Hello,

We supply small flying toys to a large retail chain. Every autumn its buyers reopen the price. For next year they want a pocket quadcopter with its own hand-held remote, for children and beginners flying indoors. We expect to sell 500,000 sets a year.

The craft has to lie in a palm: at most 70 x 70 mm with its rotors turning, 22 mm high and 16 g. It should hover for 0.08 h, just under five minutes, on a charge. It charges from our existing USB lead, which holds the charger for one 3.7 V lithium cell and ends in a two-pin plug at 1.25 mm pitch (Molex PicoBlade).

The remote may be 90 x 60 x 45 mm over everything. It needs the usual four flight channels on two thumb sticks, trim for pitch and roll, and a radio range of 20 m on 2.4 GHz. It runs on two AAA cells (IEC R03). Under the toy rules these may be reached only with a tool, and a cell put in the wrong way round must do no harm.

Children are rough. The craft will hit walls and fall 2 m onto hard floors, and the remote will fall 1 m. A thumb may push a stick with 30 N in any direction. Parents must be able to change a damaged propeller with their fingers.

We can pay 6.40 dollars a set, ex works and packed, and the chain will ask for about 3% less each year after that. Please keep the number of pieces and hand operations low from the start.

You know your own resources best. As we understand it you have a tool room, moulding, painting and pad printing, an electronics line and assembly benches, with outside suppliers for die casting, turned parts, springs, pressings, cut sheet, motors, cells and cables.

Please send us a proposal.

Regards,
Purchasing

**Design reasoning**

**What the brief turns into**

The 70 mm square and the 22 mm height fix the rotors and the stack. The 16 g limit decides how many pieces the craft can afford. The remote is governed by two AAA cells, the 30 N thumb and the price. At 500,000 sets a year moulds pay for themselves, so hand work and piece count matter most.

**Getting lift out of a 70 mm square**

1. *Rotor size.* The motors stand 22.5 mm from the centre on the diagonals, 31.8 mm apart, with 30 mm propellers. The discs clear each other by 1.8 mm and sweep 61.8 mm square. Rotors of 34 mm at 36 mm spacing would just fill the 70 mm. For the same lift, though, they take 34/30 = 1.13 times the torque. I estimate 0.19 mN·m for the 30 mm rotor at 47,000 rpm, which would become 0.215, and the motor is rated at 0.2. A margin of 5% on an estimate proves little, so the torque is to be measured before release.

2. *Drive.* Each propeller sits directly on the 0.8 mm shaft of a 6 x 12 mm brushed coreless motor. One transistor, one diode and two small resistors per motor are then enough. Brushless motors would last longer but need a three-phase controller each, which the price doesn't allow. Diagonal rotors turn the same way, so there are two hands of propeller.

3. *Propeller.* PA6 is tough in thin sections. The blades are 1 mm thick at the root, 0.8 to 0.6 mm over most of the span and 0.3 mm at the tip. At 47,000 rpm a blade of about 0.03 g at 8 mm radius pulls with 6 N on 1.4 mm² at the hub, or about 4 MPa. Three flats in the bore grip the shaft without glue, so that the propeller can be pulled off again.

**Keeping the stack under 22 mm**

4. *Motors through the board.* The cell and its tray need the space under the board, whose top lies at 10.5 mm. Motors standing on it would give 10.5 + 12 + 0.5 + 5 = 28 mm. Passed through 6.2 mm holes in the board, they start 2.1 mm above the floor, and the craft is 19.6 mm high.

5. *The board is the frame.* An X of 0.8 mm FR4 carries the circuit and stiffens the arms. A separate ABS frame of the same plan, about 700 mm² and 0.95 mm thick, would add 0.7 g and another piece. Two thin ABS shells, mostly 0.95 mm, clamp the board.

6. *Holding the motors.* The canopy's collars stop the cans at the top and grip them with three crush ribs. A cage in the lower shell closes round each lower end, with 0.25 mm of end play. No glue or motor screws are needed.

7. *Closing the shells.* Four 1.2 x 4 mm screws go up through the board into the canopy. At each tip, beyond the screws, a loop of the lower shell hooks 0.25 mm over a tab on the canopy.

**Five minutes from a small cell**

8. *Cell.* A 100 mAh pouch, at most 18 x 14 x 6.5 mm, lies in the tray. A 2.4 mm foam pad fills the 1.75 mm above it and yields if it swells. A larger cell would fly longer but eat into a small lift reserve.

9. *Current.* Four stalled windings of 3 ohm on a full cell, taking 0.2 ohm inside the cell, draw 4.2 / (0.75 + 0.2) = 4.4 A. The cell gives 5 A in bursts and its protection is rated at 6 A. Steadily it bears only 2.5 A, so motors that stay blocked could overheat it and themselves without tripping the protection. The controller is therefore to read each motor's current over a 0.05 ohm resistor, which isn't in the model yet. At full throttle a blocked motor draws 4.4 / 4 = 1.1 A, a free one about 0.5 A. When one draws over 1.5 times what its throttle setting takes in flight for 0.3 s, all four stop until the throttle is closed. Before release this is to be tested on blocked motors. The small slide switch carries only the electronics and lamps, about 60 mA; the motors hang directly on the cell.

**A remote built round two AAA cells**

10. *Where the cells go.* They lie side by side across the back, in a bay 49.7 mm long. One in each grip would lengthen the remote, since a bay of that length takes 51.9 mm with its 1.1 mm walls, and would need two doors, two screws and longer wiring.

11. *One board for every control.* The stick modules, trim switches, power switch and lamp are soldered to a single board, so the remote's only wires are the two from the cells. Both radios are to use antennas printed on their boards.

12. *The 30 N thumb.* Six posts on the battery bay stand 0.1 mm under the board and take a downward push. For a sideways push, the stem of the stick cap is 4.2 mm thick round a 1.6 mm core. 30 N at 7 mm above its root gives 210 N·mm / 7.1 mm³ = 30 MPa. ABS yields at about 40 MPa, but the tight rounding at the root adds to the stress, so the stem isn't shown to hold. The bought plastic lever is weaker: at its flats, just below the cap, 30 N x 12.6 mm / 1.98 mm³ = 190 MPa would break it. The window in the front shell must be narrowed, so that its edge stops the stem before the module stops the lever.

13. *Battery safety.* The door hooks in with two tongues and is closed by a screw. Ribs stand about 0.45 mm beyond the contact studs: a cell's pip reaches a stud, while the flat end of a reversed cell should be held off it.

14. *Cell springs.* At about 1.24 N/mm from 8 mm free length they press with 3.7 to 5 N over the standard's range of cell lengths.

**How the pieces are made**

- Shells, door, stick caps, rockers and power slider: injection-moulded ABS. The shells are shaped to open without slides; only the stick cap needs two, for the outside of its dome and its stem.
- Propellers: injection-moulded PA6.
- Boards: FR4, etched and routed.
- Cell contacts: stamped DC01 steel, nickel plated, with the same stud on both types.
- Cell springs: coiled wire, nickel plated. Cell pad: die-cut adhesive foam.
- Bought: motors, pouch cell and its tape, AAA cells, socket, switches, stick modules, lamp and screws.

**Assembly and service**

1. Lay the trim rockers in the front shell. Fit the populated board with its stick caps, drive two screws, and press on the power slider from the face.
2. Solder the springs and wires to the contacts, push the contacts into the rear shell, and solder the wires to the board. The wires have slack so that the shells can be opened. Close with four 2 x 7 mm screws.
3. Insert the cells, hook in the door and screw it shut.
4. For the craft, stick the pad on the pouch and solder the cell's leads on top of the board. Lay the board on the upturned canopy.
5. Push the motors through to the collar roofs and solder their leads under the arms.
6. Press on the lower shell until the loops catch, drive four screws, and press each propeller on a motor of its hand.

Propellers change by hand. The pouch and motors are soldered, so replacing them is a workshop job.

**Check against the brief**

- Craft 70 x 70 x 22 mm: met, 61.8 x 61.8 x 19.6 mm.
- Craft 16 g: to be weighed. I estimate 13.7 g, of which the motors, cell, socket and switch are 8.3 g.
- Hover 0.08 h: missed, by estimate. 0.37 Wh at a budget of 4.4 W gives 5.0 minutes, but my rotor estimate is nearer 1.3 to 1.4 A, or 4.3 to 4.6 minutes. To be tested. Before release the craft needs a cell of more than 1.4 A x 0.08 h = 112 mAh; its size, and what its weight adds to the current and takes from the lift reserve, have to be worked out. The model still has the 100 mAh cell.
- Charging lead: it fits, with a two-pin socket at 1.25 mm pitch; Molex rates the pair for only about 30 matings, so a longer-lived plug has to be agreed with you, and the socket's wear over many charges is to be tested.
- Remote 90 x 60 x 45 mm: met, about 82 x 51 x 39.4 mm over the sticks.
- Four channels and two trims: met.
- Range 20 m: to be tested.
- AAA cells behind a tool: met. Reversed cell: the ribs leave a gap of about 0.45 mm, backed by a protection transistor. At the right-hand contact only one rib stops the cell, so this is to be tested.
- Stick at 30 N: missed sideways, by the sum for the lever, until the window is narrowed; the cap's socket and the bought lever are then to be tested.
- Falls and crashes: to be tested.
- Propeller change by hand: no tool needed; the pull-off force is to be tested.
- Price: not costed; 6.40 dollars, and about 3% less each following year, have yet to be worked out. The board as frame, direct brushed drive, slide-free shells and single remote board all serve it; 11 screws and 12 soldered leads remain as hand work.

Weak spots I accept: full-throttle lift is only about 1.3 to 1.4 times the weight, by estimate. With a stick at full tilt a narrow slit opens along the far side of its window, and with full tilt on both axes a wider gap at the far corner.

design.py (build123d, millimetres) builds the pieces and their assembly, and ends with product, the parts list, where each made piece names the folder of its shop programs. Its other words: bodies: what moves as one, the first standing still; joins: how the copies of a body hold; joints: a tree, each at 0 in the pose drawn; holds_by: the pair that keeps a setting, or hand, or load; loose: taken away before the rest moves; followers: pushed along until they touch; cables: drawn only; order: each copy with the way it comes from, and how far; show: about six seconds of the product at work; yearly: how many are made in a year; spec: the ratings, loads, sizes and flows of such a product; turn: leaves its place by turning; drives: what moves each axis; balances: it walks, flies, swims or balances. Part 1 of 2:

FILE: design.py
import functools
import math

from build123d import *


UP = (Align.CENTER, Align.CENTER, Align.MIN)
DOWN = (Align.CENTER, Align.CENTER, Align.MAX)

# Craft: it faces -y, and heights count from the floor
ARM = 22.5
ARM_ANGLES = (45, 135, 225, 315)
BLADE_ANGLES = (-45, 45, -45, 45)
BOARD_Z, BOARD_T = 9.7, 0.8
DECK = BOARD_Z + BOARD_T
WAIST, FLANK_R, RING_R = 10, 15, 4.7
SKIN = 0.95
SCREW_AT, SCREW_D, SCREW_L, SCREW_Z = 14.7, 1.2, 4, BOARD_Z - SKIN
MOTOR_D, MOTOR_L, MOTOR_Z, MOTOR_CAP = 6, 12, 2.1, 0.6
SHAFT_D, SHAFT_L = 0.8, 4.5
BITE = 0.05  # how far the ribs and flats of a press fit stand into its shaft
SEAT_R, RING_BORE = MOTOR_D / 2 + 0.05, MOTOR_D + 0.2
MOTOR_PLAY, LEAD_IN = 0.25, 0.5  # under a motor, for its length and the board's thickness
# Levels that shape the X-shaped shells: distance from the board, waist, reach along the arm, radius of the ridge
CANOPY_ROWS = [(0, WAIST, 20, 2.8), (2.4, 9.4, 19.6, 1.7), (2.9, 8.5, 21.2, 1.4), (3.3, 8, 13.2, 1.1), (4.1, 5.4, 6.7, 0.8), (4.2, 3.6, 3, 1.8), (4.4, 1.1, 0.8, 0.6)]
BELLY_ROWS = [(0, WAIST, 20, 2.8), (1.3, 9.95, 20, 2.75), (2.6, 9.6, 22, 2.4), (3.3, 8.8, 14.5, 1.9), (4.7, 7, 9.4, 1.8)]
COLLAR_R, COLLAR_STEP, COLLAR_HOLE, BLEND = 3.8, 2.4, 3.9, 1
COLLAR_H = MOTOR_Z + MOTOR_L + SKIN - DECK
TAB_SPAN, TAB_H, TAB_R, PIP_D = 40, 0.8, 5.05, 0.8
CELL_X, CELL_Y, CELL_H, POUCH_L, TAPE_L, TAPE_T, TABS_H = 18, 14, 6.5, 15, 6, 0.1, 5  # pouch 651415 at its largest, with its tab end
TRAY_X, TRAY_Y, TRAY_Z = CELL_X + 0.4 + 2 * SKIN, CELL_Y + 0.9 + 2 * SKIN, 0.5
CELL_Z = TRAY_Z + SKIN
PAD_L, PAD_W, PAD_T, PAD_R = POUCH_L - 1, CELL_Y - 3, 2.4, 1  # covers the pouch, is squeezed by 27% and gives 0.65 more as the cell swells
VENT_D, VENT_R, VENT_W, VENT_SPAN = 5.4, 6.1, 1.8, 36
GATE_Y, GATE_D = -4.6, 1
CUP_Z, CUP_BORE = 7.6, 3.7
POST_W, POST_R, POST_TOP, CROSS_Z = 1.5, 4, 8.8, MOTOR_Z - MOTOR_PLAY - SKIN
LOOP_IN, LOOP_SPAN, LOOP_LEG, LOOP_BAR, LOOP_KNEE = 4.8, 102, 12, 1, 0.5
LOOP_OUT, LOOP_ROOT, LOOP_Z = LOOP_IN + SKIN, CUP_Z + SKIN, DECK + TAB_H + 0.2
PROP_D, HUB_D, HUB_H, HUB_GAP, HUB_VENT, BLADE_Z = 30, 3, 5, 0.5, 0.4, 3.4
PROP_Z = MOTOR_Z + MOTOR_L + HUB_GAP
BLADE_PITCH, BLADE_CAMBER, BLADE_EDGE = 15, 0.03, 0.22
BLADE_ROWS = [(1, 0.8, -0.8, 1), (3, 1.2, -1.5, 0.8), (6, 1.9, -2.3, 0.7), (9, 2.2, -2.5, 0.7), (12, 1.8, -2, 0.6), (14, 1.1, -1.2, 0.5), (PROP_D / 2, 0.3, -0.3, 0.3)]
AEROFOIL = [(0.03, 0.45), (0.12, 0.85), (0.3, 1), (0.55, 0.96), (0.8, 0.66)]  # share of the chord behind the round nose, and of the thickness
SOCKET_Y, SOCKET_W, SOCKET_L, SOCKET_H, SOCKET_EARS, EAR_H = 7.8, 4.3, 4.2, 3.4, 7.6, 1.4  # Molex PicoBlade, two ways at 1.25 pitch
SWITCH_Y, SWITCH_W, SWITCH_L, SWITCH_H, SWITCH_KNOB, SWITCH_TRAVEL = 8.3, 6.7, 2.7, 1.4, 1.3, 1.5
SWITCH_TABS, SWITCH_NOTCH, PEG_D, PEG_APART, PEG_HOLE = 7.7, 8.6, 0.75, 3, 0.9  # MSK-12C02: four frame tabs and two locating pegs
LEAD_D, LEAD_AT, LEAD_APART = 0.4, 17.9, 1
CELL_LEAD_D, CELL_HOLE, CELL_PADS = 0.8, 0.9, ((8, 2.9), (8, -2.9))

# Remote: x to the right, y toward the shoulders, z out of the face; the origin lies on the seam, between the sticks
WALL = 1.5
SEAM = [(8.3, 15), (11.5, 16.7), (16.5, 17.5), (23, 16), (28.7, 12.3), (34.4, 6), (38.3, -2), (40.3, -10), (40.7, -18), (39.3, -26), (35.6, -31.4), (30.3, -33.5), (24.5, -32.3), (19, -28.8), (14.3, -24.3)]
CREASE = [(6, 8.6), (10.5, 11.6), (16.5, 13), (22, 12.4), (27, 9.7), (31.8, 4), (34.6, -3), (36.1, -10), (36.6, -17.5), (35.8, -24.5), (33.4, -28.8), (29.5, -30.2), (25.5, -28.8), (21, -25), (17.3, -20.7)]
BACK = [(8.3, 10.2), (11.3, 10.7), (16, 11), (21.5, 10.4), (26, 8.2), (29.5, 3.3), (32, -3.3), (33.7, -10), (34.5, -17), (33.5, -21.7), (31.5, -24.2), (28.2, -25), (24.3, -24.3), (19.3, -22.2), (14.3, -19.8)]
FACE_R, FACE_Z, FACE_Y = 200, 10.6, -20
BAND_Z, BACK_Z = -4.5, -14.8
LIP, LIP_H = 0.65, 1
SEAM_GROOVE = 0.25
STICK_X, PIVOT_Z, STICK_SWING = 16.8, 6.2, 25
DOME_Z, DOME_R, DOME_WALL, RING_H = 4.4, 14.4, 1.3, 5.7
WINDOW, WINDOW_R = 15.6, 4.3
CAP_R, CAP_WALL, CAP_SKIRT = 11.2, 1, 68
STEM_D = 4.2
THUMB_HUB, THUMB_D, THUMB_Z, THUMB_RISE = 5, 11, 18.4, 1.5
PIT_D, PIT_RINGS = 1.2, ((0, 1), (2.1, 5), (4.1, 10))
LEVER_D, LEVER_FLAT, LEVER_L, LEVER_GRIP, CAP_GRIP = 3, 2.2, 10.2, 4.2, 3.3
MODULE_W, MODULE_TOP, POT_T, POT_W = 11, 4, 2.5, 8.4
POT_PITCH, POT_AT, MODULE_LEG, CLICK_AT = 2.5, 7, 4.9, 7.2
LINE_W, LINE_DEEP = 0.35, 0.2
SIDE_LINE = [(30.5, 2.4), (33, 3.4), (39, 2.6)]
PANEL_LINES = [[(3.9, -8.7), (9.7, -20.5), (11.3, -26)], [(12.2, -13), (13.2, -20.5), (13.9, -26)], SIDE_LINE]
ROCKER_LINE, THROTTLE_LINE = [(28, -8), (28.2, -18), (18.6, -20.4)], [(-15, -13.5), (-17, -19.2), (-21, -19.6)]
SHOULDER_AT, SHOULDER_W, SHOULDER_H = 50, 13, 4.4
LAMP_Y, LAMP_D, LAMP_Z, LAMP_PITCH = 5.4, 3, 4.5, 2.54
ROCKERS = ((0, -6.3, 90), (21.9, -17.4, 14))  # x, y, angle
ROCKER_L, ROCKER_W, ROCKER_H, ROCKER_Z, ROCKER_PIN, ROCKER_SWING = 10.2, 3, 4.6, 6.9, 1.4, 5
TACT_AT, TACT_W, TACT_BODY, TACT_H, TACT_TRAVEL = 3.7, 4.5, 3.2, 5, 0.35
SLIDER_Y, SLIDER_L, SLIDER_W, SLIDER_Z, SLIDER_T, SLIDER_TRAVEL, SLIDER_STEM = -15.8, 9, 5.4, 9.7, 1.6, 2, 3.4
KNOB, KNOB_H, KNOB_GRIP, SLIDE_PITCH = 1.5, 7.6, 3.4, 2.5
PCB_T, PIN_D, PIN_HOLE, PIN_OUT = 1, 0.6, 0.9, 1
PCB_OUTLINE = [(24.5, 12), (34, 3), (37.5, -10), (37.5, -22), (33.5, -29.5), (27, -29.5), (16, -21.8)]
CASE_SCREWS = [(s * x, y) for s in (1, -1) for x, y in ((32, -1.5), (30, -24.5))]
PCB_SCREWS = [(10, -16.5), (-10, -16.5)]
BOSS_D, PILOT_D, CLEAR_D, BOSS_FLOOR, CASE_SCREW_L = 4.2, 1.6, 2.2, 1.9, 7
BUZZER_AT, SUPPLY_PADS = (31.3, -10), ((-33, -9), (-33, -14))
AAA_D, AAA_L = 10.3, 44.3  # IEC R03, which is 43.5 to 44.5 long, with a pip of 3.8 at most and 0.8 high at least
STRIP_T, CONTACT_W, CONTACT_H, CONTACT_GRIP, TOOTH, STUD_D, STUD_H = 0.3, 8, 10.4, 2.8, 0.1, 3.7, 0.6
TAIL_W, TAIL_L, TAIL_HOLE, TAIL_EYE = 2, 2.4, 0.6, 1.7
SPRING_D, SPRING_WIRE, SPRING_COILS, SPRING_FREE, SPRING_L = 6, 0.5, 3, 8, 4.2  # 1.2 N/mm: 3.7 N on the shortest cell, 5 N on the longest
BAY_X, BAY_Y, BAY_AT, BAY_FLOOR, BAY_WALL, DOOR_T = AAA_L + SPRING_L + STUD_H + 2 * STRIP_T, 23.6, -5.3, -3, 1.1, 1.2
BAY_TOP, BAY_BOTTOM, SEAT_X = BAY_AT + BAY_Y / 2, BAY_AT - BAY_Y / 2, BAY_X / 2 + BAY_WALL
AAA_YS, AAA_Z, CRADLE_X = (BAY_TOP - 5.4, BAY_TOP - 16.3), BAY_FLOOR - AAA_D / 2 - 0.15, 7.5
PLUS_ENDS, SIGN_X, SIGN_L, SIGN_W = (-1, 1), 17, 4, 1  # the side on which each cell has its pip, and the signs in the floor
STUD_AT = AAA_Z - BAY_FLOOR + CONTACT_H
POSTS, POST_D = [(s * x, y) for s in (1, -1) for x, y in ((22, BAY_TOP + 0.3), (BAY_X / 2 + 0.3, BAY_AT), (CRADLE_X, sum(AAA_YS) / 2))], 1.4
FULCRUM_D, FULCRUM_HOLE = 1.8, 2.6
TONGUE_X, TONGUE_W = 13, 6
DOOR_SCREW_Y, DOOR_SCREW_Z, LUG_D, LUG_H, NAIL_LIP = BAY_BOTTOM - 0.4, 1.8, 6.2, 2.9, 1.2  # a toy's cells are reached only with a tool
REMOTE = Pos(-32, 50, 33.5) * Rot(0, 0, 22) * Rot(89, 0, 0)


def polar(radius, angle, z=0):
    return Vector(radius * math.cos(math.radians(angle)), radius * math.sin(math.radians(angle)), z)


def star(z, waist, reach, radius):
    """One level of an X-shaped shell: four hollow flanks and the four round ends of the arms, each as the poles of a cubic."""
    k, m = reach / math.sqrt(2), waist - radius
    flank = (2 * k * k - m * m) / (2 * (k - m))
    p = Vector(k, k, z) + Vector(-k, flank - k).normalized() * radius
    quarter = []
    for arc in (Edge.make_three_point_arc((p.Y, p.X, z), polar(reach + radius, 45, z), p), Edge.make_three_point_arc(p, (0, waist, z), (-p.X, p.Y, z))):
        handle = 4 / 3 * arc.radius * math.tan(arc.length / arc.radius / 4)
        quarter.append([arc @ 0, arc @ 0 + arc % 0 * handle, arc @ 1 - arc % 1 * handle, arc @ 1])
    return [[pole.rotate(Axis.Z, turn) for pole in poles] for turn in (0, 90, 180, 270) for poles in quarter]


def star_body(rows, inset, z, way):
    """The solid that the levels shape, from the height z upward (way 1) or downward (-1), lying inset under the skin."""
    levels = []
    for k, (height, waist, reach, radius) in enumerate(rows):
        across, down = inset * (1 - (k / 6) ** 2), inset * min(1, 0.45 * k)
        levels.append(star(z + way * (height - down), waist - across, reach, max(radius - across, 0.5)))
    sides = [Face.make_bezier_surface([level[k] for level in levels]) for k in range(8)]
    ends = [Face(Wire([Edge.make_bezier(*poles) for poles in level])) for level in (levels[0], levels[-1])]
    return Solid(Shell(sides + ends)).fix()


def arms():
    return PolarLocations(ARM, 4, ARM_ANGLES[0])


def sector(inner, outer, span):
    """A piece of a ring about the origin, centred on +x."""
    with BuildSketch() as sketch:
        with BuildLine():
            outside = CenterArc((0, 0), outer, -span / 2, span)
            inside = CenterArc((0, 0), inner, -span / 2, span)
            Line(inside @ 0, outside @ 0)
            Line(inside @ 1, outside @ 1)
        make_face()
    return sketch.sketch


def lobed_bore(d, play):
    """A bore that grips a shaft of diameter d on three flats, and leaves it play between them."""
    with BuildSketch() as sketch:
        Circle(d / 2 + play)
        RegularPolygon(d / 2 - BITE, 3, major_radius=False, rotation=180, mode=Mode.INTERSECT)
    return sketch.sketch


def collar():
    with BuildPart() as part:
        with BuildSketch(Plane.XZ):
            with BuildLine():
                side = Spline((RING_R, 0), (RING_R - 0.2, 1.4), (COLLAR_R + 0.4, COLLAR_STEP), (COLLAR_R + 0.03, COLLAR_STEP + 0.8), (COLLAR_R - 0.12, COLLAR_H - 0.5), (COLLAR_R - 0.75, COLLAR_H), tangents=((-0.05, 1), (-1, 0.08)))
                Polyline(side @ 1, (0, COLLAR_H), (0, 0), side @ 0)
            make_face()
        revolve(axis=Axis.Z)
    return part.part


def collar_room(more=0):
    with BuildPart() as part:
        with BuildSketch(Plane.XZ):
            Polygon((0, 0), (RING_R - SKIN + more, 0), (RING_R - SKIN - 0.2 + more, 1.3), (SEAT_R + 0.03 + more, COLLAR_STEP), (SEAT_R + more, COLLAR_H - SKIN + more), (0, COLLAR_H - SKIN + more), align=None)
        revolve(axis=Axis.Z)
    return part.part


def crush_rib():
    """One of the three ridges in a collar that grip the motor's can."""
    crest = MOTOR_D / 2 - BITE
    with BuildPart() as part:
        for z, back in ((0, 2 * LEAD_IN), (2 * LEAD_IN, 0), (COLLAR_H, 0)):
            with BuildSketch(Plane.XY.offset(z)):
                Polygon((crest + back, 0), (crest + back + 1, -0.8), (crest + back + 1, 0.8), align=None)
        loft(ruled=True)
    return part.part


def tab():
    """The lip over which a loop catches: round like the loop, and sloped underneath as a lead-in."""
    with BuildPart() as part:
        with BuildSketch(Plane.XZ.rotated((0, 0, -TAB_SPAN / 2))):
            Polygon((RING_R - 0.4, 0), (RING_R + 0.05, 0), (TAB_R, TAB_H - 0.3), (TAB_R, TAB_H), (RING_R - 0.4, TAB_H), align=None)
        revolve(axis=Axis.Z, revolution_arc=TAB_SPAN)
    return part.part


def make_canopy():
    with BuildPart() as room:
        add(star_body(CANOPY_ROWS, SKIN, 0, 1))
        with arms():
            add(collar_room())
            with PolarLocations(0, 3):
                add(crush_rib(), mode=Mode.SUBTRACT)
        with PolarLocations(SCREW_AT, 4, ARM_ANGLES[0]):
            Box(2.8, 8, 4, align=UP, mode=Mode.SUBTRACT)
    with BuildPart() as part:
        add(star_body(CANOPY_ROWS, 0, 0, 1))
        with arms():
            add(collar())
        fillet([edge for edge in part.edges(Select.NEW) if edge.center().Z > 0.1], BLEND)
        with arms():
            add(tab())
        # Hood over the ears of the charge socket
        with BuildSketch():
            with Locations((0, SOCKET_Y - 0.1)):
                RectangleRounded(SOCKET_EARS + 0.2 + 2 * SKIN, SOCKET_L + 0.4, 0.6)
        extrude(amount=EAR_H + 0.2 + SKIN, taper=3)
        add(room.part, mode=Mode.SUBTRACT)
        with Locations((0, SOCKET_Y + 0.3)):
            Box(SOCKET_EARS + 0.3, SOCKET_L + 1, EAR_H + 0.2, align=UP, mode=Mode.SUBTRACT)
            Box(SOCKET_W + 0.4, SOCKET_L + 1, 6, align=UP, mode=Mode.SUBTRACT)
        with arms():
            Cylinder(COLLAR_HOLE / 2, COLLAR_H + 1, align=UP, mode=Mode.SUBTRACT)
        with PolarLocations(SCREW_AT, 4, ARM_ANGLES[0]):
            Cylinder(0.4 * SCREW_D, SCREW_Z + SCREW_L + 0.4 - DECK, align=UP, mode=Mode.SUBTRACT)
        with Locations((0, 0, CANOPY_ROWS[-1][0] + 1.8)):
            Sphere(2, mode=Mode.SUBTRACT)
        # The pip of the gate stands in that dimple
        with Locations((0, 0, COLLAR_H)):
            Cone(PIP_D / 2 + 0.05, PIP_D / 2, 0.4, align=DOWN)
    return part.part


def tray(inset=0):
    with BuildPart() as part:
        with BuildSketch(Plane.XY.offset(TRAY_Z + inset)):
            RectangleRounded(TRAY_X - 2 * inset, TRAY_Y - 2 * inset, 1.2 - inset)
        extrude(amount=BOARD_Z - TRAY_Z - inset, taper=-0.6)
        fillet(part.faces().sort_by(Axis.Z)[0].edges(), 0.7 - 0.6 * inset)
    return part.part


def cup():
    with BuildPart() as part:
        with BuildSketch(Plane.XZ):
            with BuildLine():
                Polyline((RING_R - 0.6, CUP_Z), (0, CUP_Z), (0, BOARD_Z), (RING_R, BOARD_Z), (RING_R - 0.03, CUP_Z + 0.7))
                RadiusArc((RING_R - 0.03, CUP_Z + 0.7), (RING_R - 0.6, CUP_Z), 0.75)
            make_face()
        revolve(axis=Axis.Z)
    return part.part


def motor_seat():
    """The room of a motor in its cage, with a lead-in on the posts."""
    with BuildPart() as part:
        with BuildSketch(Plane.XZ):
            floor, mouth = MOTOR_Z - MOTOR_PLAY, SEAT_R + 0.1
            Polygon((0, floor), (SEAT_R, floor), (mouth, POST_TOP - 2 * LEAD_IN), (mouth + LEAD_IN, POST_TOP), (mouth + LEAD_IN, BOARD_Z), (0, BOARD_Z), align=None)
        revolve(axis=Axis.Z)
    return part.part


def cage():
    """Four posts that meet in a cross under the motor, and the foot. The posts end in gables, which turn a stray lead aside into the windows."""
    with BuildPart() as bar:
        with BuildSketch(Plane.XY.offset(CROSS_Z)):
            RectangleRounded(2 * POST_R, POST_W, 0.4)
        extrude(amount=POST_TOP - CROSS_Z, taper=-1)
        fillet(bar.faces().sort_by(Axis.Z)[0].edges(), 0.3)
        with BuildSketch(Plane.YZ):
            Polygon((-1.2, 0), (1.2, 0), (1.2, POST_TOP - 0.9), (0.2, POST_TOP), (-0.2, POST_TOP), (-1.2, POST_TOP - 0.9), align=None)
        extrude(amount=RING_R, both=True, mode=Mode.INTERSECT)
    with BuildPart() as part:
        with PolarLocations(0, 2, 0, 180):
            add(bar.part)
        add(motor_seat(), mode=Mode.SUBTRACT)
        with BuildSketch(Plane.XZ):
            with BuildLine():
                Polyline((0.35, 0), (0, 0), (0, CROSS_Z), (0.74, CROSS_Z), (0.72, 0.4))
                RadiusArc((0.72, 0.4), (0.35, 0), 0.42)
            make_face()
        revolve(axis=Axis.Z)
    return part.part


def behind_legs(inner, outer, span, low, high):
    """Two pieces of a ring, in line with the legs of a loop."""
    with BuildPart() as part:
        with BuildSketch(Plane.XY.offset(low)):
            for side in (1, -1):
                add(sector(inner, outer, span), rotation=side * (LOOP_SPAN - LOOP_LEG) / 2)
        extrude(amount=high - low)
    return part.part


def loop():
    """The clip at the tip of an arm: a bar on two legs, which passes the board and catches 0.25 deep over the canopy's tab. The legs bend out of the cup in a round knee."""
    with BuildPart() as part:
        with BuildSketch(Plane.XY.offset(BOARD_Z)):
            add(sector(LOOP_IN, LOOP_OUT, LOOP_SPAN))
        extrude(amount=LOOP_Z + LOOP_BAR - BOARD_Z, taper=0.5)
        fillet(part.faces().sort_by(Axis.Z)[-1].edges().filter_by(GeomType.LINE), 0.7)
        with BuildSketch(Plane.XZ.rotated((0, 0, -LOOP_SPAN / 2))):
            with BuildLine():
                root = CUP_BORE + 0.2
                inside = FilletPolyline((root, LOOP_ROOT), (LOOP_IN, LOOP_ROOT), (LOOP_IN, BOARD_Z), radius=LOOP_KNEE)
                outside = FilletPolyline((root, CUP_Z), (LOOP_OUT, CUP_Z), (LOOP_OUT, BOARD_Z), radius=LOOP_KNEE + LOOP_OUT - LOOP_IN)
                Line(inside @ 0, outside @ 0)
                Line(inside @ 1, outside @ 1)
            make_face()
        revolve(axis=Axis.Z, revolution_arc=LOOP_SPAN)
        extrude(sector(CUP_BORE, LOOP_OUT + 1, LOOP_SPAN - 2 * LOOP_LEG), amount=LOOP_Z, mode=Mode.SUBTRACT)
    return part.part


def make_lower_shell():
    with BuildPart() as room:
        add(star_body(BELLY_ROWS, SKIN, BOARD_Z, -1))
        with PolarLocations(SCREW_AT, 4, ARM_ANGLES[0]):
            Box(4, 8, 2 * BOARD_Z + 2, mode=Mode.SUBTRACT)
        add(tray(SKIN))
    with BuildPart() as part:
        add(star_body(BELLY_ROWS, 0, BOARD_Z, -1))
        add(tray())
        with arms():
            add(cup())
        add(room.part, mode=Mode.SUBTRACT)
        # The cups are wider than the cans, so that the motor leads pass between the posts
        with arms():
            Cylinder(CUP_BORE, BOARD_Z, align=UP, mode=Mode.SUBTRACT)
            add(cage())
            add(behind_legs(CUP_BORE - 0.2, LOOP_IN, LOOP_LEG + 8, LOOP_ROOT, BOARD_Z), mode=Mode.SUBTRACT)  # frees the legs to bend
            add(loop())
            with Locations((RING_R - 0.5, 0, BOARD_Z)):
                Box(2.4, 2.6, 0.9, align=DOWN, mode=Mode.SUBTRACT)  # window for the lamp
        with PolarLocations(SCREW_AT, 4, ARM_ANGLES[0]):
            Cylinder(SCREW_D / 2 + 0.08, BOARD_Z, align=UP, mode=Mode.SUBTRACT)
            with Locations((0, 0, SCREW_Z)):
                Cone(1.35, 1.25, 4, align=DOWN, mode=Mode.SUBTRACT)
        with BuildSketch():
            Circle(VENT_D / 2)
            for angle in ARM_ANGLES:
                SlotArc(Edge.make_circle(VENT_R, start_angle=angle - VENT_SPAN / 2, end_angle=angle + VENT_SPAN / 2), VENT_W)
        extrude(amount=CELL_Z + 0.5, mode=Mode.SUBTRACT)
        with Locations((0, GATE_Y, TRAY_Z)):
            Cone(GATE_D / 2 + 0.05, GATE_D / 2, TRAY_Z - 0.1, align=DOWN)  # the pip of the gate
        with Locations((0, WAIST - 0.5, BOARD_Z)):
            Box(SWITCH_NOTCH, 4, SWITCH_H + 0.25, align=DOWN, mode=Mode.SUBTRACT)
    return part.part


def make_flight_board():
    with BuildPart() as part:
        with BuildSketch() as outline:
            Rectangle(ARM * math.sqrt(2), ARM * math.sqrt(2))
            with PolarLocations(WAIST + FLANK_R, 4):
                Circle(FLANK_R, mode=Mode.SUBTRACT)
            with arms():
                Circle(RING_R)
            fillet(outline.vertices().filter_by(lambda v: Vector(v).length < ARM), 1)
            with arms():
                Circle(RING_BORE / 2, mode=Mode.SUBTRACT)
            with PolarLocations(SCREW_AT, 4, ARM_ANGLES[0]):
                Circle(SCREW_D / 2 + 0.1, mode=Mode.SUBTRACT)
            with Locations((0, SWITCH_Y)), GridLocations(PEG_APART, 0, 2, 1):
                Circle(PEG_HOLE / 2, mode=Mode.SUBTRACT)
            with Locations(*CELL_PADS):
                Circle(CELL_HOLE / 2, mode=Mode.SUBTRACT)
        extrude(amount=BOARD_T)
    return part.part


def blade_line(radius, y, lift=0):
    """A point of the twisted, cambered middle surface of a blade that turns anticlockwise."""
    slope = BLADE_PITCH / (2 * math.pi * math.hypot(radius, 4))
    return Vector(radius, y, BLADE_Z + slope * y - BLADE_CAMBER * y * y + lift)


def aerofoil(radius, lead, trail, thickness):
    """A section of the blade, from its fine trailing edge over the back, round the nose and back along the face."""
    rows = [(share, thickness * full) for share, full in AEROFOIL] + [(1, BLADE_EDGE)]
    back, face = ([blade_line(radius, lead + (trail - lead) * share, side * thick / 2) for share, thick in rows] for side in (1, -1))
    steps = [math.sqrt(share) for share, _ in rows]
    skin = Edge.make_spline([*back[::-1], blade_line(radius, lead), *face], parameters=[1 - s for s in steps[::-1]] + [1] + [1 + s for s in steps])
    return Face(Wire([skin, Edge.make_line(face[-1], back[-1])]))


def make_propeller_ccw():
    with BuildPart() as blade:
        loft([aerofoil(*row) for row in BLADE_ROWS])
    with BuildPart() as part:
        with BuildSketch(Plane.XZ):
            with BuildLine():
                Polyline((0.6, HUB_H), (HUB_VENT / 2, HUB_H), (HUB_VENT / 2, 0.5), (SHAFT_D / 2 + 0.2, 0), (HUB_D / 2 - 0.1, 0), (HUB_D / 2, BLADE_Z - 0.9), (HUB_D / 2, HUB_H - 1))
                RadiusArc((HUB_D / 2, HUB_H - 1), (0.6, HUB_H), -1.05)
            make_face()
        revolve(axis=Axis.Z)
        with PolarLocations(0, 2, 0):
            add(blade.part)
        # The end of the bore stops on the shaft, and keeps the hub off the motor
        extrude(lobed_bore(SHAFT_D, 0.04), amount=SHAFT_L - HUB_GAP, mode=Mode.SUBTRACT)
    return part.part


def make_propeller_cw():
    with BuildPart() as part:
        add(mirror(make_propeller_ccw(), Plane.XZ, mode=Mode.PRIVATE))
    return part.part


def offset_points(points, inset):
    """The right half of the remote's outline, moved inward."""
    chain = [Vector(0, points[0][1]), *(Vector(*p) for p in points), Vector(0, points[-1][1])]
    moved = []
    for before, here, after in zip(chain, chain[1:], chain[2:]):
        a, b = ((q - p).normalized().cross(Vector(0, 0, 1)) for p, q in ((before, here), (here, after)))
        moved.append(here + (a + b) * (inset / (1 + a.dot(b))))
    return moved


def outline(points, heights):
    """The whole outline of the remote through the points of its right half."""
    right = [Vector(p.X, p.Y, z) for p, z in zip(points, heights)]
    left = [Vector(-p.X, p.Y, p.Z) for p in right[::-1]]
    steps = [0]
    for a, b in zip(SEAM, SEAM[1:]):
        steps.append(steps[-1] + math.dist(a, b))
    back = [steps[-1] - s for s in steps[::-1]]
    return Wire([Edge.make_spline(right, parameters=steps), Edge.make_line(right[-1], left[0]), Edge.make_spline(left, parameters=back), Edge.make_line(left[-1], right[0])])


def seam_outline(inset, z):
    return outline(offset_points(SEAM, inset), [z] * len(SEAM))


def skinned(*runs):
    """A solid through runs of outlines; each run is lofted by itself, and begins where the one before ends."""
    faces = [face for run in runs for face in Shell.make_loft(run).faces()]
    return Solid(Shell([Face(runs[0][0]), *faces, Face(runs[-1][-1])])).fix()


def face_z(x, y):
    return FACE_Z - FACE_R + math.sqrt(FACE_R ** 2 - x * x - (y - FACE_Y) ** 2)


@functools.cache
def front_body(inset=0):
    """The front of the remote, inset under its skin: rounded flanks that meet the gently domed face in a crease."""
    levels = []
    for rise in (0, 0.4, 0.8, 1.15):
        lean = 0.1 * rise + 0.9 * rise ** 2.4
        points = offset_points([(x + (u - x) * lean, y + (v - y) * lean) for (x, y), (u, v) in zip(SEAM, CREASE)], inset)
        levels.append(outline(points, [rise * (face_z(u, v) - 0.4 * inset) for u, v in CREASE]))
    lid = outline(points, [FACE_Z + 4] * len(SEAM))
    with BuildPart() as part:
        add(skinned(levels, [levels[-1], lid]))
        with Locations((0, FACE_Y, FACE_Z - FACE_R)):
            Sphere(FACE_R - inset, rotation=(0, 90, 0), mode=Mode.INTERSECT)
    return part.part


@functools.cache
def back_body(inset=0):
    """The back of the remote, inset under its skin: a band on which it stands, then flanks that round in to the flat back."""
    levels = [seam_outline(inset, 2 * LIP_H if inset else 0)]
    for depth, lean in ((0, 0), (0.4, 0.14), (0.77, 0.5), (1, 1)):
        leans = [lean + (1 - lean) * (0.013 + 0.004 * max(0, y + 10)) for _, y in SEAM]
        points = [(x + (u - x) * k, y + (v - y) * k) for (x, y), (u, v), k in zip(SEAM, BACK, leans)]
        levels.append(outline(offset_points(points, inset * (1 - 0.5 * lean) + 0.05 * bool(inset)), [BAND_Z + depth * (BACK_Z + inset - BAND_Z)] * len(SEAM)))
    return skinned(levels[:2], levels[1:])


def dome(side):
    """The housing of a stick with its ring, standing square on the face."""
    foot = math.sqrt(DOME_R ** 2 - RING_H ** 2)
    with BuildPart() as part:
        with BuildSketch(Plane.XZ):
            with BuildLine():
                RadiusArc((0, DOME_R), (foot, RING_H), DOME_R)
                Line((foot, RING_H), (foot + 0.5, RING_H))
                RadiusArc((foot + 0.5, RING_H), (foot + 1.05, RING_H - 0.5), 0.6)
                Polyline((foot + 1.05, RING_H - 0.5), (foot + 1.85, 0.4), (0, 0.4), (0, DOME_R))
            make_face()
        revolve(axis=Axis.Z)
    return Plane((side * STICK_X, 0, DOME_Z), z_dir=(side * STICK_X, -FACE_Y, FACE_R)) * part.part


def dome_room(more=0):
    with BuildPart() as part:
        with BuildSketch(Plane.XZ):
            with BuildLine():
                radius = DOME_R - DOME_WALL + more
                arc = CenterArc((0, DOME_Z), radius, 2, 88)
                Polyline(arc @ 1, (0, 0), (radius + 0.15, 0), arc @ 0)
            make_face()
        revolve(axis=Axis.Z)
    return part.part


def sticks(z=0):
    return Locations((STICK_X, 0, z), (-STICK_X, 0, z))


def rockers(z=0):
    return Locations(*(Pos(x, y, z) * Rot(0, 0, angle) for x, y, angle in ROCKERS))


def panel_lines(pairs, singles=()):
    """The fine grooves of a shell, seen from the face; the pairs stand on both sides."""
    with BuildSketch() as sketch:
        for points in [*singles, *([(side * x, y) for x, y in line] for line in pairs for side in (1, -1))]:
            with BuildLine(mode=Mode.PRIVATE) as path:
                FilletPolyline(*points, radius=1.5)
            add(Face(path.wire().offset_2d(LINE_W / 2)))
    return sketch.sketch


def make_front_shell():
    with BuildPart() as lines:
        extrude(panel_lines(PANEL_LINES, (ROCKER_LINE, THROTTLE_LINE)), amount=FACE_Z + 1, dir=(0, 0, 1))
        add(front_body(LINE_DEEP), mode=Mode.SUBTRACT)
    with BuildPart() as shoulders:
        for side in (1, -1):
            with BuildSketch(Plane((side * STICK_X, 0, 0), polar(1, 180 - side * (90 - SHOULDER_AT)), polar(1, 90 - side * (90 - SHOULDER_AT)))):
                RectangleRounded(SHOULDER_W, 2 * SHOULDER_H, 2.5)
            extrude(amount=25)
        add(front_body(-LINE_DEEP), mode=Mode.INTERSECT)
    with BuildPart() as room:
        add(front_body(WALL))
        with sticks():
            add(dome_room())
        with BuildSketch():
            add(Face(seam_outline(WALL - LIP - 0.08, 0)))
        extrude(amount=LIP_H + 0.15, dir=(0, 0, 1))
        with Locations(*[(x, y, PCB_T) for x, y in CASE_SCREWS + PCB_SCREWS]):
            Cone(BOSS_D / 2, BOSS_D / 2 + 0.2, FACE_Z, align=UP, mode=Mode.SUBTRACT)
        # Cheeks that carry the pins of the rockers, and the floor under the slider
        with BuildSketch(Plane.XY.offset(ROCKER_Z - 1)):
            with rockers(), GridLocations(0, ROCKER_W + 1.6, 1, 2):
                Rectangle(4, 1)
        extrude(amount=5, taper=-0.5, mode=Mode.SUBTRACT)
        with Locations((0, SLIDER_Y, SLIDER_Z - 1.4)):
            Box(SLIDER_L + SLIDER_TRAVEL + 2.7, SLIDER_W + 2.6, 3, align=UP, mode=Mode.SUBTRACT)
    with BuildPart() as part:
        add(front_body())
        add(lines.part, mode=Mode.SUBTRACT)
        add([dome(1), dome(-1), shoulders.part])
        with Locations((0, LAMP_Y, face_z(0, LAMP_Y) - 1)):
            Cone(LAMP_D / 2 + 1.1, LAMP_D / 2 + 0.6, 1.4, align=UP)
        add(room.part, mode=Mode.SUBTRACT)
        with BuildSketch(Plane.XY.offset(FACE_Z + 1)):
            with sticks():
                RectangleRounded(WINDOW, WINDOW, WINDOW_R)
        extrude(amount=DOME_R, mode=Mode.SUBTRACT)
        with BuildSketch(Plane.XY.offset(ROCKER_Z)):
            with rockers():
                RectangleRounded(ROCKER_L + 0.9, ROCKER_W + 0.4, 0.5)
            with Locations((0, SLIDER_Y)):
                Rectangle(SLIDER_STEM + SLIDER_TRAVEL + 0.8, SLIDER_STEM + 0.7)
            with Locations((0, LAMP_Y)):
                Circle(LAMP_D / 2 + 0.1)
        extrude(amount=5, mode=Mode.SUBTRACT)
        with BuildSketch(Plane.XY.offset(SLIDER_Z - 0.2)):
            with Locations((0, SLIDER_Y)):
                RectangleRounded(SLIDER_L + SLIDER_TRAVEL + 0.7, SLIDER_W + 0.6, 1.2)
        extrude(amount=3, mode=Mode.SUBTRACT)
        with rockers(ROCKER_Z):
            Cylinder(ROCKER_PIN / 2 + 0.08, ROCKER_W + 3, rotation=(90, 0, 0), mode=Mode.SUBTRACT)
            Box(ROCKER_PIN + 0.16, ROCKER_W + 3, 2, align=DOWN, mode=Mode.SUBTRACT)
        for x, y in CASE_SCREWS + PCB_SCREWS:
            with Locations((x, y, PCB_T)):
                Cone(PILOT_D / 2 + 0.03, PILOT_D / 2 - 0.04, face_z(x, y) - WALL - PCB_T, align=UP, mode=Mode.SUBTRACT)
                Cone(PILOT_D / 2 + 0.3, PILOT_D / 2 - 0.1, 0.4, align=UP, mode=Mode.SUBTRACT)
    return part.part


def bay(more=0):
    """The room of the two cells, or the room with so much of its walls."""
    with BuildPart() as part:
        with BuildSketch(Plane.XY.offset(BAY_FLOOR + more)):
            with Locations((0, BAY_AT)):
                Rectangle(BAY_X + 2 * more, BAY_Y + 2 * more)
        extrude(amount=BACK_Z - BAY_FLOOR - more - 1, taper=-0.6)
    return part.part


def bay_windows():
    """The openings in the walls of the bay, behind which the door's tongues hold."""
    with BuildPart() as part:
        with BuildSketch(Plane.XY.offset(BACK_Z + WALL + 0.05)):
            with Locations((TONGUE_X, BAY_TOP + 1), (-TONGUE_X, BAY_TOP + 1)):
                Rectangle(TONGUE_W + 0.6, 2.4)
        extrude(amount=-BACK_Z - WALL, taper=-0.6)
    return part.part


def contact_slots():
    """Places of the contacts: the middle of each one's edge on the floor of the bay, and its width."""
    middle, apart = sum(AAA_YS) / 2, AAA_YS[0] - AAA_YS[1]
    return [(-1, AAA_YS[0], CONTACT_W), (-1, AAA_YS[1], CONTACT_W), (1, middle, CONTACT_W + apart)]


def contact_ribs(side, y, width):
    """Two grooved ribs that take the edges of a contact. The groove opens toward the door, and the plate's teeth bite into its bottom.
    The ribs stand 0.45 beyond the stud, so that a pip reaches it and the flat end of a reversed cell doesn't."""
    with BuildPart() as part:
        with BuildSketch(Plane.XY.offset(BAY_FLOOR)):
            with Locations((side * (BAY_X / 2 - 0.4), y)), GridLocations(0, width + 1, 1, 2):
                Rectangle(2, 2.6)
        extrude(amount=-CONTACT_H, taper=0.6)
        for start in (0, CONTACT_GRIP):
            with BuildSketch(Plane.XY.offset(BAY_FLOOR - start)):
                with Locations((side * (BAY_X / 2 + 0.85 - STRIP_T), y)):
                    Rectangle(2, width + 0.1)
            extrude(amount=-CONTACT_H if start else -CONTACT_GRIP, taper=-0.6 if start else 0, mode=Mode.SUBTRACT)
    return part.part


def cradles():
    with BuildPart() as part:
        with BuildSketch(Plane.XY.offset(BAY_FLOOR)):
            with Locations((0, BAY_AT)), GridLocations(2 * CRADLE_X, 0, 2, 1):
                Rectangle(1.1, BAY_Y + 0.4)
        extrude(amount=-0.4 * AAA_D, taper=0.6)
        with Locations(*[(0, y, AAA_Z) for y in AAA_YS]):
            Cylinder(AAA_D / 2 + 0.1, BAY_X, rotation=(0, 90, 0), mode=Mode.SUBTRACT)
    return part.part


def lug_seat(more=0):
    """The pocket for the door's lug, which runs out through the flank and leaves a nail room under the lip; or the pocket with so much of its walls."""
    with BuildPart() as part:
        with BuildSketch(Plane.XY.offset(BACK_Z + LUG_H + more)):
            with Locations((0, BAY_BOTTOM + 0.3)):
                Rectangle(LUG_D + 0.6 + 2 * more, 8, align=(Align.CENTER, Align.MAX))
        extrude(amount=-LUG_H - more - 1, taper=-2)
    return part.part


def door_boss(toward_door):
    """The boss of the door's screw, which stands in the wall of the bay; each side of it has the draft of its own half of the mould."""
    with BuildPart() as part:
        with Locations((0, DOOR_SCREW_Y, BACK_Z + LUG_H)):
            ends = (BOSS_D / 2, BOSS_D / 2 + 0.12) if toward_door else (BOSS_D / 2 + 0.12, BOSS_D / 2)
            Cone(*ends, BAY_FLOOR + BAY_WALL * (not toward_door) - BACK_Z - LUG_H, align=UP)
    return part.part


def make_rear_shell():
    with BuildPart() as lines:
        extrude(panel_lines([SIDE_LINE]), amount=BACK_Z * 0.7, dir=(0, 0, 1))
        add(back_body(LINE_DEEP), mode=Mode.SUBTRACT)
        with BuildSketch():
            add(Face(seam_outline(-1, 0)))
            add(Face(seam_outline(SEAM_GROOVE + 0.05, 0)), mode=Mode.SUBTRACT)
        extrude(amount=SEAM_GROOVE, dir=(0, 0, -1))
    with BuildPart() as room:
        add(back_body(WALL))
        add([bay(BAY_WALL), lug_seat(BAY_WALL), door_boss(False)], mode=Mode.SUBTRACT)
        with Locations(*CASE_SCREWS):
            Cone(BOSS_D / 2 + 1.3, BOSS_D / 2 + 1, -BACK_Z, align=DOWN, mode=Mode.SUBTRACT)
        # A haunch carries the full wall round the seat of the door
        with BuildSketch(Plane.XY.offset(BACK_Z + DOOR_T)):
            with Locations((0, BAY_AT)):
                Rectangle(2 * SEAT_X + 3.6, BAY_Y + 2 * BAY_WALL + 1.6)
        extrude(amount=2, taper=45, mode=Mode.SUBTRACT)
    with BuildPart() as part:
        add(back_body())
        add(lines.part, mode=Mode.SUBTRACT)
        with BuildSketch():
            add(Face(seam_outline(WALL - LIP, 0)))
        extrude(amount=LIP_H, dir=(0, 0, 1))
        add(room.part, mode=Mode.SUBTRACT)
        # Two posts reach through the board and carry the rockers right under their pins
        with rockers(BACK_Z + DOOR_T):
            Cone(FULCRUM_D / 2 + 0.2, FULCRUM_D / 2, ROCKER_Z - ROCKER_PIN / 2 - 0.1 - BACK_Z - DOOR_T, align=UP)
        add([bay() - door_boss(True), bay_windows()], mode=Mode.SUBTRACT)
        add([contact_ribs(side, y, width) for side, y, width in contact_slots()])
        add(cradles())
        # Posts on the walls and cradles of the bay take the thumbs' push off the board
        with Locations(*[(x, y, -0.1) for x, y in POSTS]):
            Cone(POST_D / 2, POST_D / 2 - 0.05, -BAY_FLOOR - BAY_WALL, align=DOWN)
        with Locations(*[(0.55 - BAY_X / 2, y, BAY_FLOOR) for y in AAA_YS]):
            Box(1.4, TAIL_W + 0.4, 4, mode=Mode.SUBTRACT)
        # Plus and minus in the floor
        with BuildSketch(Plane.XY.offset(BAY_FLOOR)):
            for plus, y in zip(PLUS_ENDS, AAA_YS):
                with Locations((SIGN_X, y), (-SIGN_X, y)):
                    Rectangle(SIGN_L, SIGN_W)
                with Locations((plus * SIGN_X, y)):
                    Rectangle(SIGN_W, SIGN_L)
        extrude(amount=LINE_DEEP, mode=Mode.SUBTRACT)
        # Seat of the door, and the pilot hole of its screw
        with Locations((0, BAY_AT, BACK_Z)):
            Box(2 * SEAT_X, BAY_Y + 0.3, DOOR_T, align=UP, mode=Mode.SUBTRACT)
        add(lug_seat(), mode=Mode.SUBTRACT)
        with Locations((0, DOOR_SCREW_Y, BACK_Z + LUG_H)):
            Cone(PILOT_D / 2 + 0.04, PILOT_D / 2 - 0.05, BAY_FLOOR - BACK_Z - LUG_H, align=UP, mode=Mode.SUBTRACT)
            Cone(PILOT_D / 2 + 0.3, PILOT_D / 2 - 0.1, 0.4, align=UP, mode=Mode.SUBTRACT)
        with Locations(*CASE_SCREWS):
            Cylinder(CLEAR_D / 2, 4, mode=Mode.SUBTRACT)
            with Locations((0, 0, -BOSS_FLOOR)):
                Cone(BOSS_D / 2 + 0.2, BOSS_D / 2 - 0.05, -BACK_Z, align=DOWN, mode=Mode.SUBTRACT)
        with Locations((*BUZZER_AT, BACK_Z)), PolarLocations(1.6, 3):
            Cylinder(0.6, 6, mode=Mode.SUBTRACT)  # sound holes
    return part.part


def make_battery_door():
    """It lies in the coordinates of the remote, less the depth of the back."""
    with BuildPart() as part:
        with Locations((0, BAY_BOTTOM + 0.1)):
            Box(2 * SEAT_X - 0.4, BAY_Y - 0.05, DOOR_T, align=(Align.CENTER, Align.MIN, Align.MIN))
        with BuildSketch(Plane.YZ.offset(TONGUE_X), Plane.YZ.offset(-TONGUE_X)):
            edge, step = BAY_TOP + 0.05, WALL + 0.2
            Polygon((edge - 1.2, DOOR_T), (edge, DOOR_T), (edge, step), (edge + 1.1, step), (edge + 1.4, step + 0.3), (edge + 1.4, step + 1.05), (edge - 1.1, step + 1.05), align=None)
        extrude(amount=TONGUE_W / 2, both=True)
        # The lug sinks the head of the screw, and its lip gives a fingernail a hold
        with BuildSketch():
            with Locations((0, DOOR_SCREW_Y - NAIL_LIP)):
                RectangleRounded(LUG_D, LUG_D, 1.5)
        extrude(amount=DOOR_T)
        with Locations((0, DOOR_SCREW_Y, DOOR_T)):
            Cone(LUG_D / 2 - 0.02, LUG_D / 2 - 0.06, LUG_H - DOOR_T, align=UP)
        with Locations((0, DOOR_SCREW_Y)):
            Cylinder(CLEAR_D / 2, LUG_H, align=UP, mode=Mode.SUBTRACT)
            Cone(BOSS_D / 2, BOSS_D / 2 - 0.05, DOOR_SCREW_Z, align=UP, mode=Mode.SUBTRACT)
    return part.part


def contact_tooth(y):
    """A barb on the edge at y, ramped toward the floor of the bay."""
    x = CONTACT_H - CONTACT_GRIP + 0.6
    return [(x, y), (x, y + math.copysign(TOOTH, y)), (x + 1.2, y)]


def contact(studs, tail):
    """A plate with an embossed stud for each cell, which meets its pip or seats its spring. x runs from the door to the floor of the bay, z toward the cells."""
    width = CONTACT_W + max(studs) - min(studs)
    with BuildPart() as part:
        with BuildSketch():
            RectangleRounded(CONTACT_H, width, 0.5, align=(Align.MIN, Align.CENTER))
            if tail:
                with Locations((CONTACT_H, 0)):
                    RectangleRounded(2 * TAIL_L, TAIL_W, 0.5)
                with Locations((CONTACT_H + TAIL_EYE, 0)):
                    Circle(TAIL_HOLE / 2, mode=Mode.SUBTRACT)
            for side in (1, -1):
                Polygon(*contact_tooth(side * width / 2)[::-side], align=None)
        extrude(amount=STRIP_T)
        for z, mode in ((STRIP_T, Mode.ADD), (0, Mode.SUBTRACT)):
            with Locations(*[(STUD_AT, y, z) for y in studs]):
                Cone(STUD_D / 2 + STUD_H, STUD_D / 2, STUD_H, align=UP, mode=mode)
    return part.part


def make_end_contact():
    return contact([0], True)


def make_bridge_contact():
    apart = AAA_YS[0] - AAA_YS[1]
    return contact([apart / 2, -apart / 2], False)


def lever_section(more=0):
    with BuildSketch() as sketch:
        Circle((LEVER_D + more) / 2)
        Rectangle(LEVER_FLAT + more, 2 * LEVER_D, mode=Mode.INTERSECT)
    return sketch.sketch


def ribbed_socket(section, wide, long):
    """The section of a socket, less four ribs that are crushed on a shaft of wide x long."""
    with BuildSketch() as sketch:
        add(section)
        reach = 0.3 - BITE
        with GridLocations(wide + 2 * reach, 0, 2, 1):
            Circle(0.3, mode=Mode.SUBTRACT)
        with GridLocations(0, long + 2 * reach, 1, 2):
            Circle(0.3, mode=Mode.SUBTRACT)
    return sketch.sketch


def make_stick_cap():
    """Its origin is the pivot of the stick."""
    inner, rim, mouth = CAP_R - CAP_WALL, THUMB_Z - THUMB_RISE, LEVER_L - CAP_GRIP
    with BuildPart() as part:
        with BuildSketch(Plane.XZ):
            with BuildLine():
                foot = STEM_D / 2 + 0.4
                neck = math.sqrt(CAP_R ** 2 - foot ** 2)
                skirt = polar(CAP_R, 90 - CAP_SKIRT)
                boss = (LEVER_D / 2 + 1, math.sqrt(inner ** 2 - (LEVER_D / 2 + 1) ** 2))
                hem = (math.sqrt(inner ** 2 - skirt.Y ** 2), skirt.Y)
                RadiusArc((foot, neck), skirt, CAP_R)
                Line(skirt, hem)
                RadiusArc(hem, boss, -inner)
                Polyline(boss, (LEVER_D / 2 + 0.9, mouth), (0, mouth), (0, THUMB_Z))
                TangentArc((0, THUMB_Z), (THUMB_D / 2 - 0.1, rim), tangent=(1, 0))
                Line((THUMB_D / 2 - 0.1, rim), (THUMB_D / 2, rim - 0.5))
                Spline((THUMB_D / 2, rim - 0.5), (THUMB_HUB / 2, neck + 2.6), tangents=((-1, -0.7), (-0.3, -1)))
                Polyline((THUMB_HUB / 2, neck + 2.6), (STEM_D / 2, neck + 2.5), (STEM_D / 2, neck + 0.5))
                TangentArc((STEM_D / 2, neck + 0.5), (foot, neck), tangent=(0, -1))
            make_face()
        revolve(axis=Axis.Z)
        for radius, count in PIT_RINGS:
            with Locations((0, 0, THUMB_Z - 0.9 - THUMB_RISE * (2 * radius / THUMB_D) ** 2)):
                with PolarLocations(radius, count, 90):
                    Cylinder(PIT_D / 2, 3, align=UP, mode=Mode.SUBTRACT)
        # Socket with two flats for the lever, its lead-in, and the core of the stem
        extrude(ribbed_socket(lever_section(0.1), LEVER_FLAT, LEVER_D), amount=LEVER_L, mode=Mode.SUBTRACT)
        with Locations((0, 0, mouth)):
            Cone(LEVER_D / 2 + 0.3, LEVER_FLAT / 2 - 0.1, 0.5, align=UP, mode=Mode.SUBTRACT)
        with Locations((0, 0, LEVER_L)):
            Cone(0.85, 0.7, THUMB_Z - LEVER_L - 2.4, align=UP, mode=Mode.SUBTRACT)
    return part.part


def make_trim_rocker():
    """Its origin is the middle of its pins."""
    belly, reach = -0.4, ROCKER_Z - PCB_T
    with BuildPart() as part:
        with BuildSketch():
            RectangleRounded(ROCKER_L, ROCKER_W, 0.4)
        extrude(amount=belly)
        with BuildSketch():
            RectangleRounded(ROCKER_L, ROCKER_W, 0.4)
        extrude(amount=ROCKER_H, taper=0.7)
        chamfer(part.faces().sort_by(Axis.Z)[-1].edges(), 0.2)
        # The pin runs through under the belly, where it rocks on a post of the rear shell
        Cylinder(ROCKER_PIN / 2, ROCKER_W + 2.4, rotation=(90, 0, 0))
        with GridLocations(2 * TACT_AT, 0, 2, 1), Locations((0, 0, TACT_H - reach + 0.6)):
            Cylinder(0.6, 2, rotation=(90, 0, 0))
        with Locations((0, 0, ROCKER_H)):
            Box(0.6, ROCKER_W, 0.5, mode=Mode.SUBTRACT)
        with BuildSketch(Plane.XY.offset(ROCKER_H)):
            with PolarLocations(2.4, 2):
                RegularPolygon(1.1, 3)
        extrude(amount=-0.2, mode=Mode.SUBTRACT)
    return part.part


def make_power_slider():
    stem = SLIDER_Z - PCB_T - KNOB_H + KNOB_GRIP
    with BuildPart() as part:
        with BuildSketch():
            RectangleRounded(SLIDER_L, SLIDER_W, 1)
        extrude(amount=SLIDER_T, taper=2)
        fillet(part.faces().sort_by(Axis.Z)[-1].edges(), 0.3)
        with BuildSketch(Plane.XZ):
            with BuildLine():
                Polyline((-0.8, SLIDER_T + 0.7), (-1.2, SLIDER_T - 0.4), (1.2, SLIDER_T - 0.4), (0.8, SLIDER_T + 0.7))
                RadiusArc((0.8, SLIDER_T + 0.7), (-0.8, SLIDER_T + 0.7), -0.87)
            make_face()
        extrude(amount=SLIDER_W / 2 - 0.15, both=True)
        with BuildSketch():
            RectangleRounded(SLIDER_STEM, SLIDER_STEM, 0.5)
        extrude(amount=-stem, taper=1)
        with Locations((0, 0, -stem)):
            Cone(KNOB / 2 + 0.45, KNOB / 2 - 0.1, 0.55, align=UP, mode=Mode.SUBTRACT)
        with BuildSketch(Plane.XY.offset(-stem)):
            add(ribbed_socket(Rectangle(KNOB + 0.1, KNOB + 0.1, mode=Mode.PRIVATE), KNOB, KNOB))
        extrude(amount=KNOB_GRIP, mode=Mode.SUBTRACT)
    return part.part


# Pins of the parts that are soldered through the remote's board, about each part's own origin
STICK_PINS = [(POT_AT, k * POT_PITCH) for k in (-1, 0, 1)] + [(k * POT_PITCH, POT_AT) for k in (-1, 0, 1)] + [(k * 1.5, -CLICK_AT) for k in (-1, 1)] + [(a * MODULE_LEG, b * MODULE_LEG) for a in (-1, 1) for b in (-1, 1)]
TACT_PINS = [(a * 1.5, b * 2.5) for b in (1, -1) for a in (-1, 1)]
SLIDE_PINS = [(k * SLIDE_PITCH, 0) for k in (-1, 0, 1)]
LAMP_PINS = [(k * LAMP_PITCH / 2, 0) for k in (-1, 1)]
STICK_PLACES = [Pos(side * STICK_X, 0, 0) for side in (-1, 1)]
ROCKER_PLACES = [Pos(x, y, 0) * Rot(0, 0, angle) for x, y, angle in ROCKERS]
TACT_PLACES = [place * Pos(side * TACT_AT, 0, 0) for place in ROCKER_PLACES for side in (-1, 1)]

def make_remote_board():
    with BuildPart() as part:
        with BuildSketch() as sketch:
            Polygon(*[(-x, y) for x, y in PCB_OUTLINE], *PCB_OUTLINE[::-1], align=None)
            fillet(sketch.vertices(), 2)
            with Locations(*CASE_SCREWS, *PCB_SCREWS):
                Circle(CLEAR_D / 2, mode=Mode.SUBTRACT)
            with rockers():
                Circle(FULCRUM_HOLE / 2, mode=Mode.SUBTRACT)
            for places, pins in ((STICK_PLACES, STICK_PINS), (TACT_PLACES, TACT_PINS), ([Pos(0, SLIDER_Y)], SLIDE_PINS), ([Pos(0, LAMP_Y)], LAMP_PINS), ([Pos(0, 0)], SUPPLY_PADS)):
                with Locations(*places), Locations(*pins):
                    Circle(PIN_HOLE / 2, mode=Mode.SUBTRACT)
        extrude(amount=PCB_T)
    return part.part


def make_cell_spring():
    with BuildPart() as part:
        with BuildSketch():
            Circle(SPRING_D / 2)
            Circle(SPRING_D / 2 - SPRING_WIRE, mode=Mode.SUBTRACT)
        extrude(amount=SPRING_L)
    return part.part


def make_cell_pad():
    with BuildPart() as part:
        with BuildSketch():
            RectangleRounded(PAD_L, PAD_W, PAD_R)
        extrude(amount=PAD_T)
    return part.part


# Bought parts


def make_motor_can():
    """The steel can, with the magnet that stands inside the winding and carries the bushes."""
    with BuildPart() as part:
        with BuildSketch(Plane.XZ):
            r, bore = MOTOR_D / 2, SHAFT_D / 2 + 0.02
            Polygon((r, MOTOR_CAP), (r, MOTOR_L - 0.2), (r - 0.2, MOTOR_L), (bore, MOTOR_L), (bore, 3.2), (1.9, 3.2), (1.9, MOTOR_L - 0.5), (r - 0.3, MOTOR_L - 0.5), (r - 0.3, MOTOR_CAP), align=None)
        revolve(axis=Axis.Z)
    return part.part


def make_motor_cap():
    with BuildPart() as part:
        Cylinder(MOTOR_D / 2 - 0.05, MOTOR_CAP, align=UP)
        chamfer(part.edges().sort_by(Axis.Z)[0], 0.3)
        Cylinder(MOTOR_D / 2 - 0.3, 1.6, align=UP)
        with Locations((0, 0, MOTOR_CAP)):
            Cylinder(SHAFT_D / 2 + 0.02, 2, align=UP, mode=Mode.SUBTRACT)
    return part.part


def make_motor_rotor():
    with BuildPart() as part:
        with BuildSketch(Plane.XZ):
            r, tip = SHAFT_D / 2, MOTOR_L + SHAFT_L
            Polygon((0, MOTOR_CAP + 0.05), (r, MOTOR_CAP + 0.05), (r, 2), (2.5, 2), (2.5, MOTOR_L - 1), (2.1, MOTOR_L - 1), (2.1, 3), (r, 3), (r, tip - 0.1), (r - 0.1, tip), (0, tip), align=None)
        revolve(axis=Axis.Z)
    return part.part


def cell_end(less=0):
    """The taped end of the cell: the last of the pouch, and the lower part where its tabs and its protection lie."""
    with BuildPart() as part:
        for height, end in ((CELL_H, POUCH_L), (TABS_H, CELL_X)):
            with BuildSketch(Plane.YZ.offset(CELL_X / 2 - TAPE_L)):
                with Locations((0, height / 2)):
                    RectangleRounded(CELL_Y - 2 * less, height - 2 * less, 1.5 - less)
            extrude(amount=TAPE_L - CELL_X + end - less)
    return part.part


def make_flight_cell():
    with BuildPart() as part:
        with BuildSketch(Plane.YZ.offset(-CELL_X / 2)):
            with Locations((0, CELL_H / 2)):
                RectangleRounded(CELL_Y, CELL_H, 1.5)
        extrude(amount=CELL_X - TAPE_L)
        add(cell_end(TAPE_T))
    return part.part


def make_tab_tape():
    with BuildPart() as part:
        add(cell_end())
        add(cell_end(TAPE_T), mode=Mode.SUBTRACT)
    return part.part


def make_charge_socket():
    with BuildPart() as part:
        Box(SOCKET_W, SOCKET_L, SOCKET_H, align=UP)
        with Locations((0, 0.2, 0)):
            Box(SOCKET_EARS, SOCKET_L - 1.2, EAR_H, align=UP)
        with Locations((0, 0.6, 0.5)):
            Box(SOCKET_W - 1, SOCKET_L - 1, SOCKET_H - 1.1, align=UP, mode=Mode.SUBTRACT)
        with Locations((0, SOCKET_L / 2, 1)):
            Cylinder(1.1, SOCKET_H, align=UP, mode=Mode.SUBTRACT)
        with GridLocations(1.25, 0, 2, 1):
            with Locations((0, -0.3, 1.5)):
                Box(0.3, 2.4, 0.5)
            with Locations((0, -SOCKET_L / 2, 0)):
                Box(0.3, 2, 0.25, align=UP)
    return part.part


def make_flight_switch():
    with BuildPart() as part:
        Box(SWITCH_W, SWITCH_L, SWITCH_H, align=DOWN)
        with Locations((0, 0.5, -SWITCH_H / 2)):
            Box(SWITCH_KNOB + SWITCH_TRAVEL, SWITCH_L, 0.9, mode=Mode.SUBTRACT)
        with GridLocations(0, SWITCH_L - 0.5, 1, 2):
            Box(SWITCH_TABS, 0.5, 0.15, align=DOWN)
        with Locations(*[(k * SWITCH_TRAVEL / 2, -SWITCH_L / 2) for k in (-3, 1, 3)]):
            Box(0.4, 1.8, 0.15, align=DOWN)
        with GridLocations(PEG_APART, 0, 2, 1):
            Cylinder(PEG_D / 2, 0.5, align=UP)
    return part.part


def make_flight_knob():
    with BuildPart() as part:
        with Locations((0, 1.05, -SWITCH_H / 2)):
            Box(SWITCH_KNOB, SWITCH_L + 0.9, 0.8)
    return part.part


def pins(places):
    with BuildPart() as part:
        with Locations(*places):
            Cylinder(PIN_D / 2, PCB_T + PIN_OUT, align=DOWN)
    return part.part


def make_stick_frame():
    """Frame of a stick module, with its two potentiometers and its push switch."""
    pivot, swing = PIVOT_Z - PCB_T, math.radians(STICK_SWING)
    gate = 2 * (MODULE_TOP * math.tan(swing) + LEVER_D / 2 / math.cos(swing))
    with BuildPart() as part:
        Box(MODULE_W, MODULE_W, pivot + MODULE_TOP, align=UP)
        with PolarLocations((MODULE_W + POT_T) / 2, 2, 0, 180):
            Box(POT_T, POT_W, pivot + 3.4, align=UP)
        with Locations((0, -CLICK_AT + 0.2, 0)):
            Box(5, 3, 3.5, align=UP)
        with Locations((0, 0, 1)):
            Box(MODULE_W - 1.6, MODULE_W - 1.6, pivot + MODULE_TOP - 1.4, align=UP, mode=Mode.SUBTRACT)
        with Locations((0, 0, pivot)):
            Box(gate, gate, MODULE_TOP, align=UP, mode=Mode.SUBTRACT)
            Cylinder(1.05, MODULE_W, rotation=(0, 90, 0), mode=Mode.SUBTRACT)
        add(pins(STICK_PINS))
    return part.part


def make_stick_yoke():
    with BuildPart() as part:
        Box(MODULE_W - 1.7, 6, 2.6)
        Cylinder(1, MODULE_W - 0.1, rotation=(0, 90, 0))
        Box(6.4, LEVER_D + 0.1, 3, mode=Mode.SUBTRACT)
        Cylinder(0.75, 7, rotation=(90, 0, 0), mode=Mode.SUBTRACT)
    return part.part


def make_stick_lever():
    with BuildPart() as part:
        with Locations((0, 0, -2.5)):
            Cylinder(LEVER_D / 2, LEVER_L - LEVER_GRIP + 2.3, align=UP)
        extrude(lever_section(), amount=LEVER_L)
        Cylinder(0.7, 6, rotation=(90, 0, 0))
    return part.part


def make_tact_switch():
    with BuildPart() as part:
        Box(TACT_W, TACT_W, TACT_BODY, align=UP)
        with Locations((0, 0, 1.6 - TACT_TRAVEL)):
            Cylinder(1.25, TACT_BODY, align=UP, mode=Mode.SUBTRACT)
            Cylinder(1.65, 0.6 + TACT_TRAVEL, align=UP, mode=Mode.SUBTRACT)
        with Locations(*TACT_PINS):
            Cylinder(PIN_D / 2, 1.2, align=UP)
        add(pins(TACT_PINS))
    return part.part


def make_tact_plunger():
    with BuildPart() as part:
        with Locations((0, 0, 1.6)):
            Cylinder(1.2, TACT_H - 1.6, align=UP)
            Cylinder(1.6, 0.6, align=UP)
    return part.part


def make_slide_switch():
    with BuildPart() as part:
        Box(8.6, 3.7, 3.6, align=UP)
        with Locations((0, 0, 1)):
            Box(KNOB + SLIDER_TRAVEL, KNOB + 0.1, 3, align=UP, mode=Mode.SUBTRACT)
            Box(4 + SLIDER_TRAVEL, 2.7, 2.1, align=UP, mode=Mode.SUBTRACT)
        add(pins(SLIDE_PINS))
    return part.part
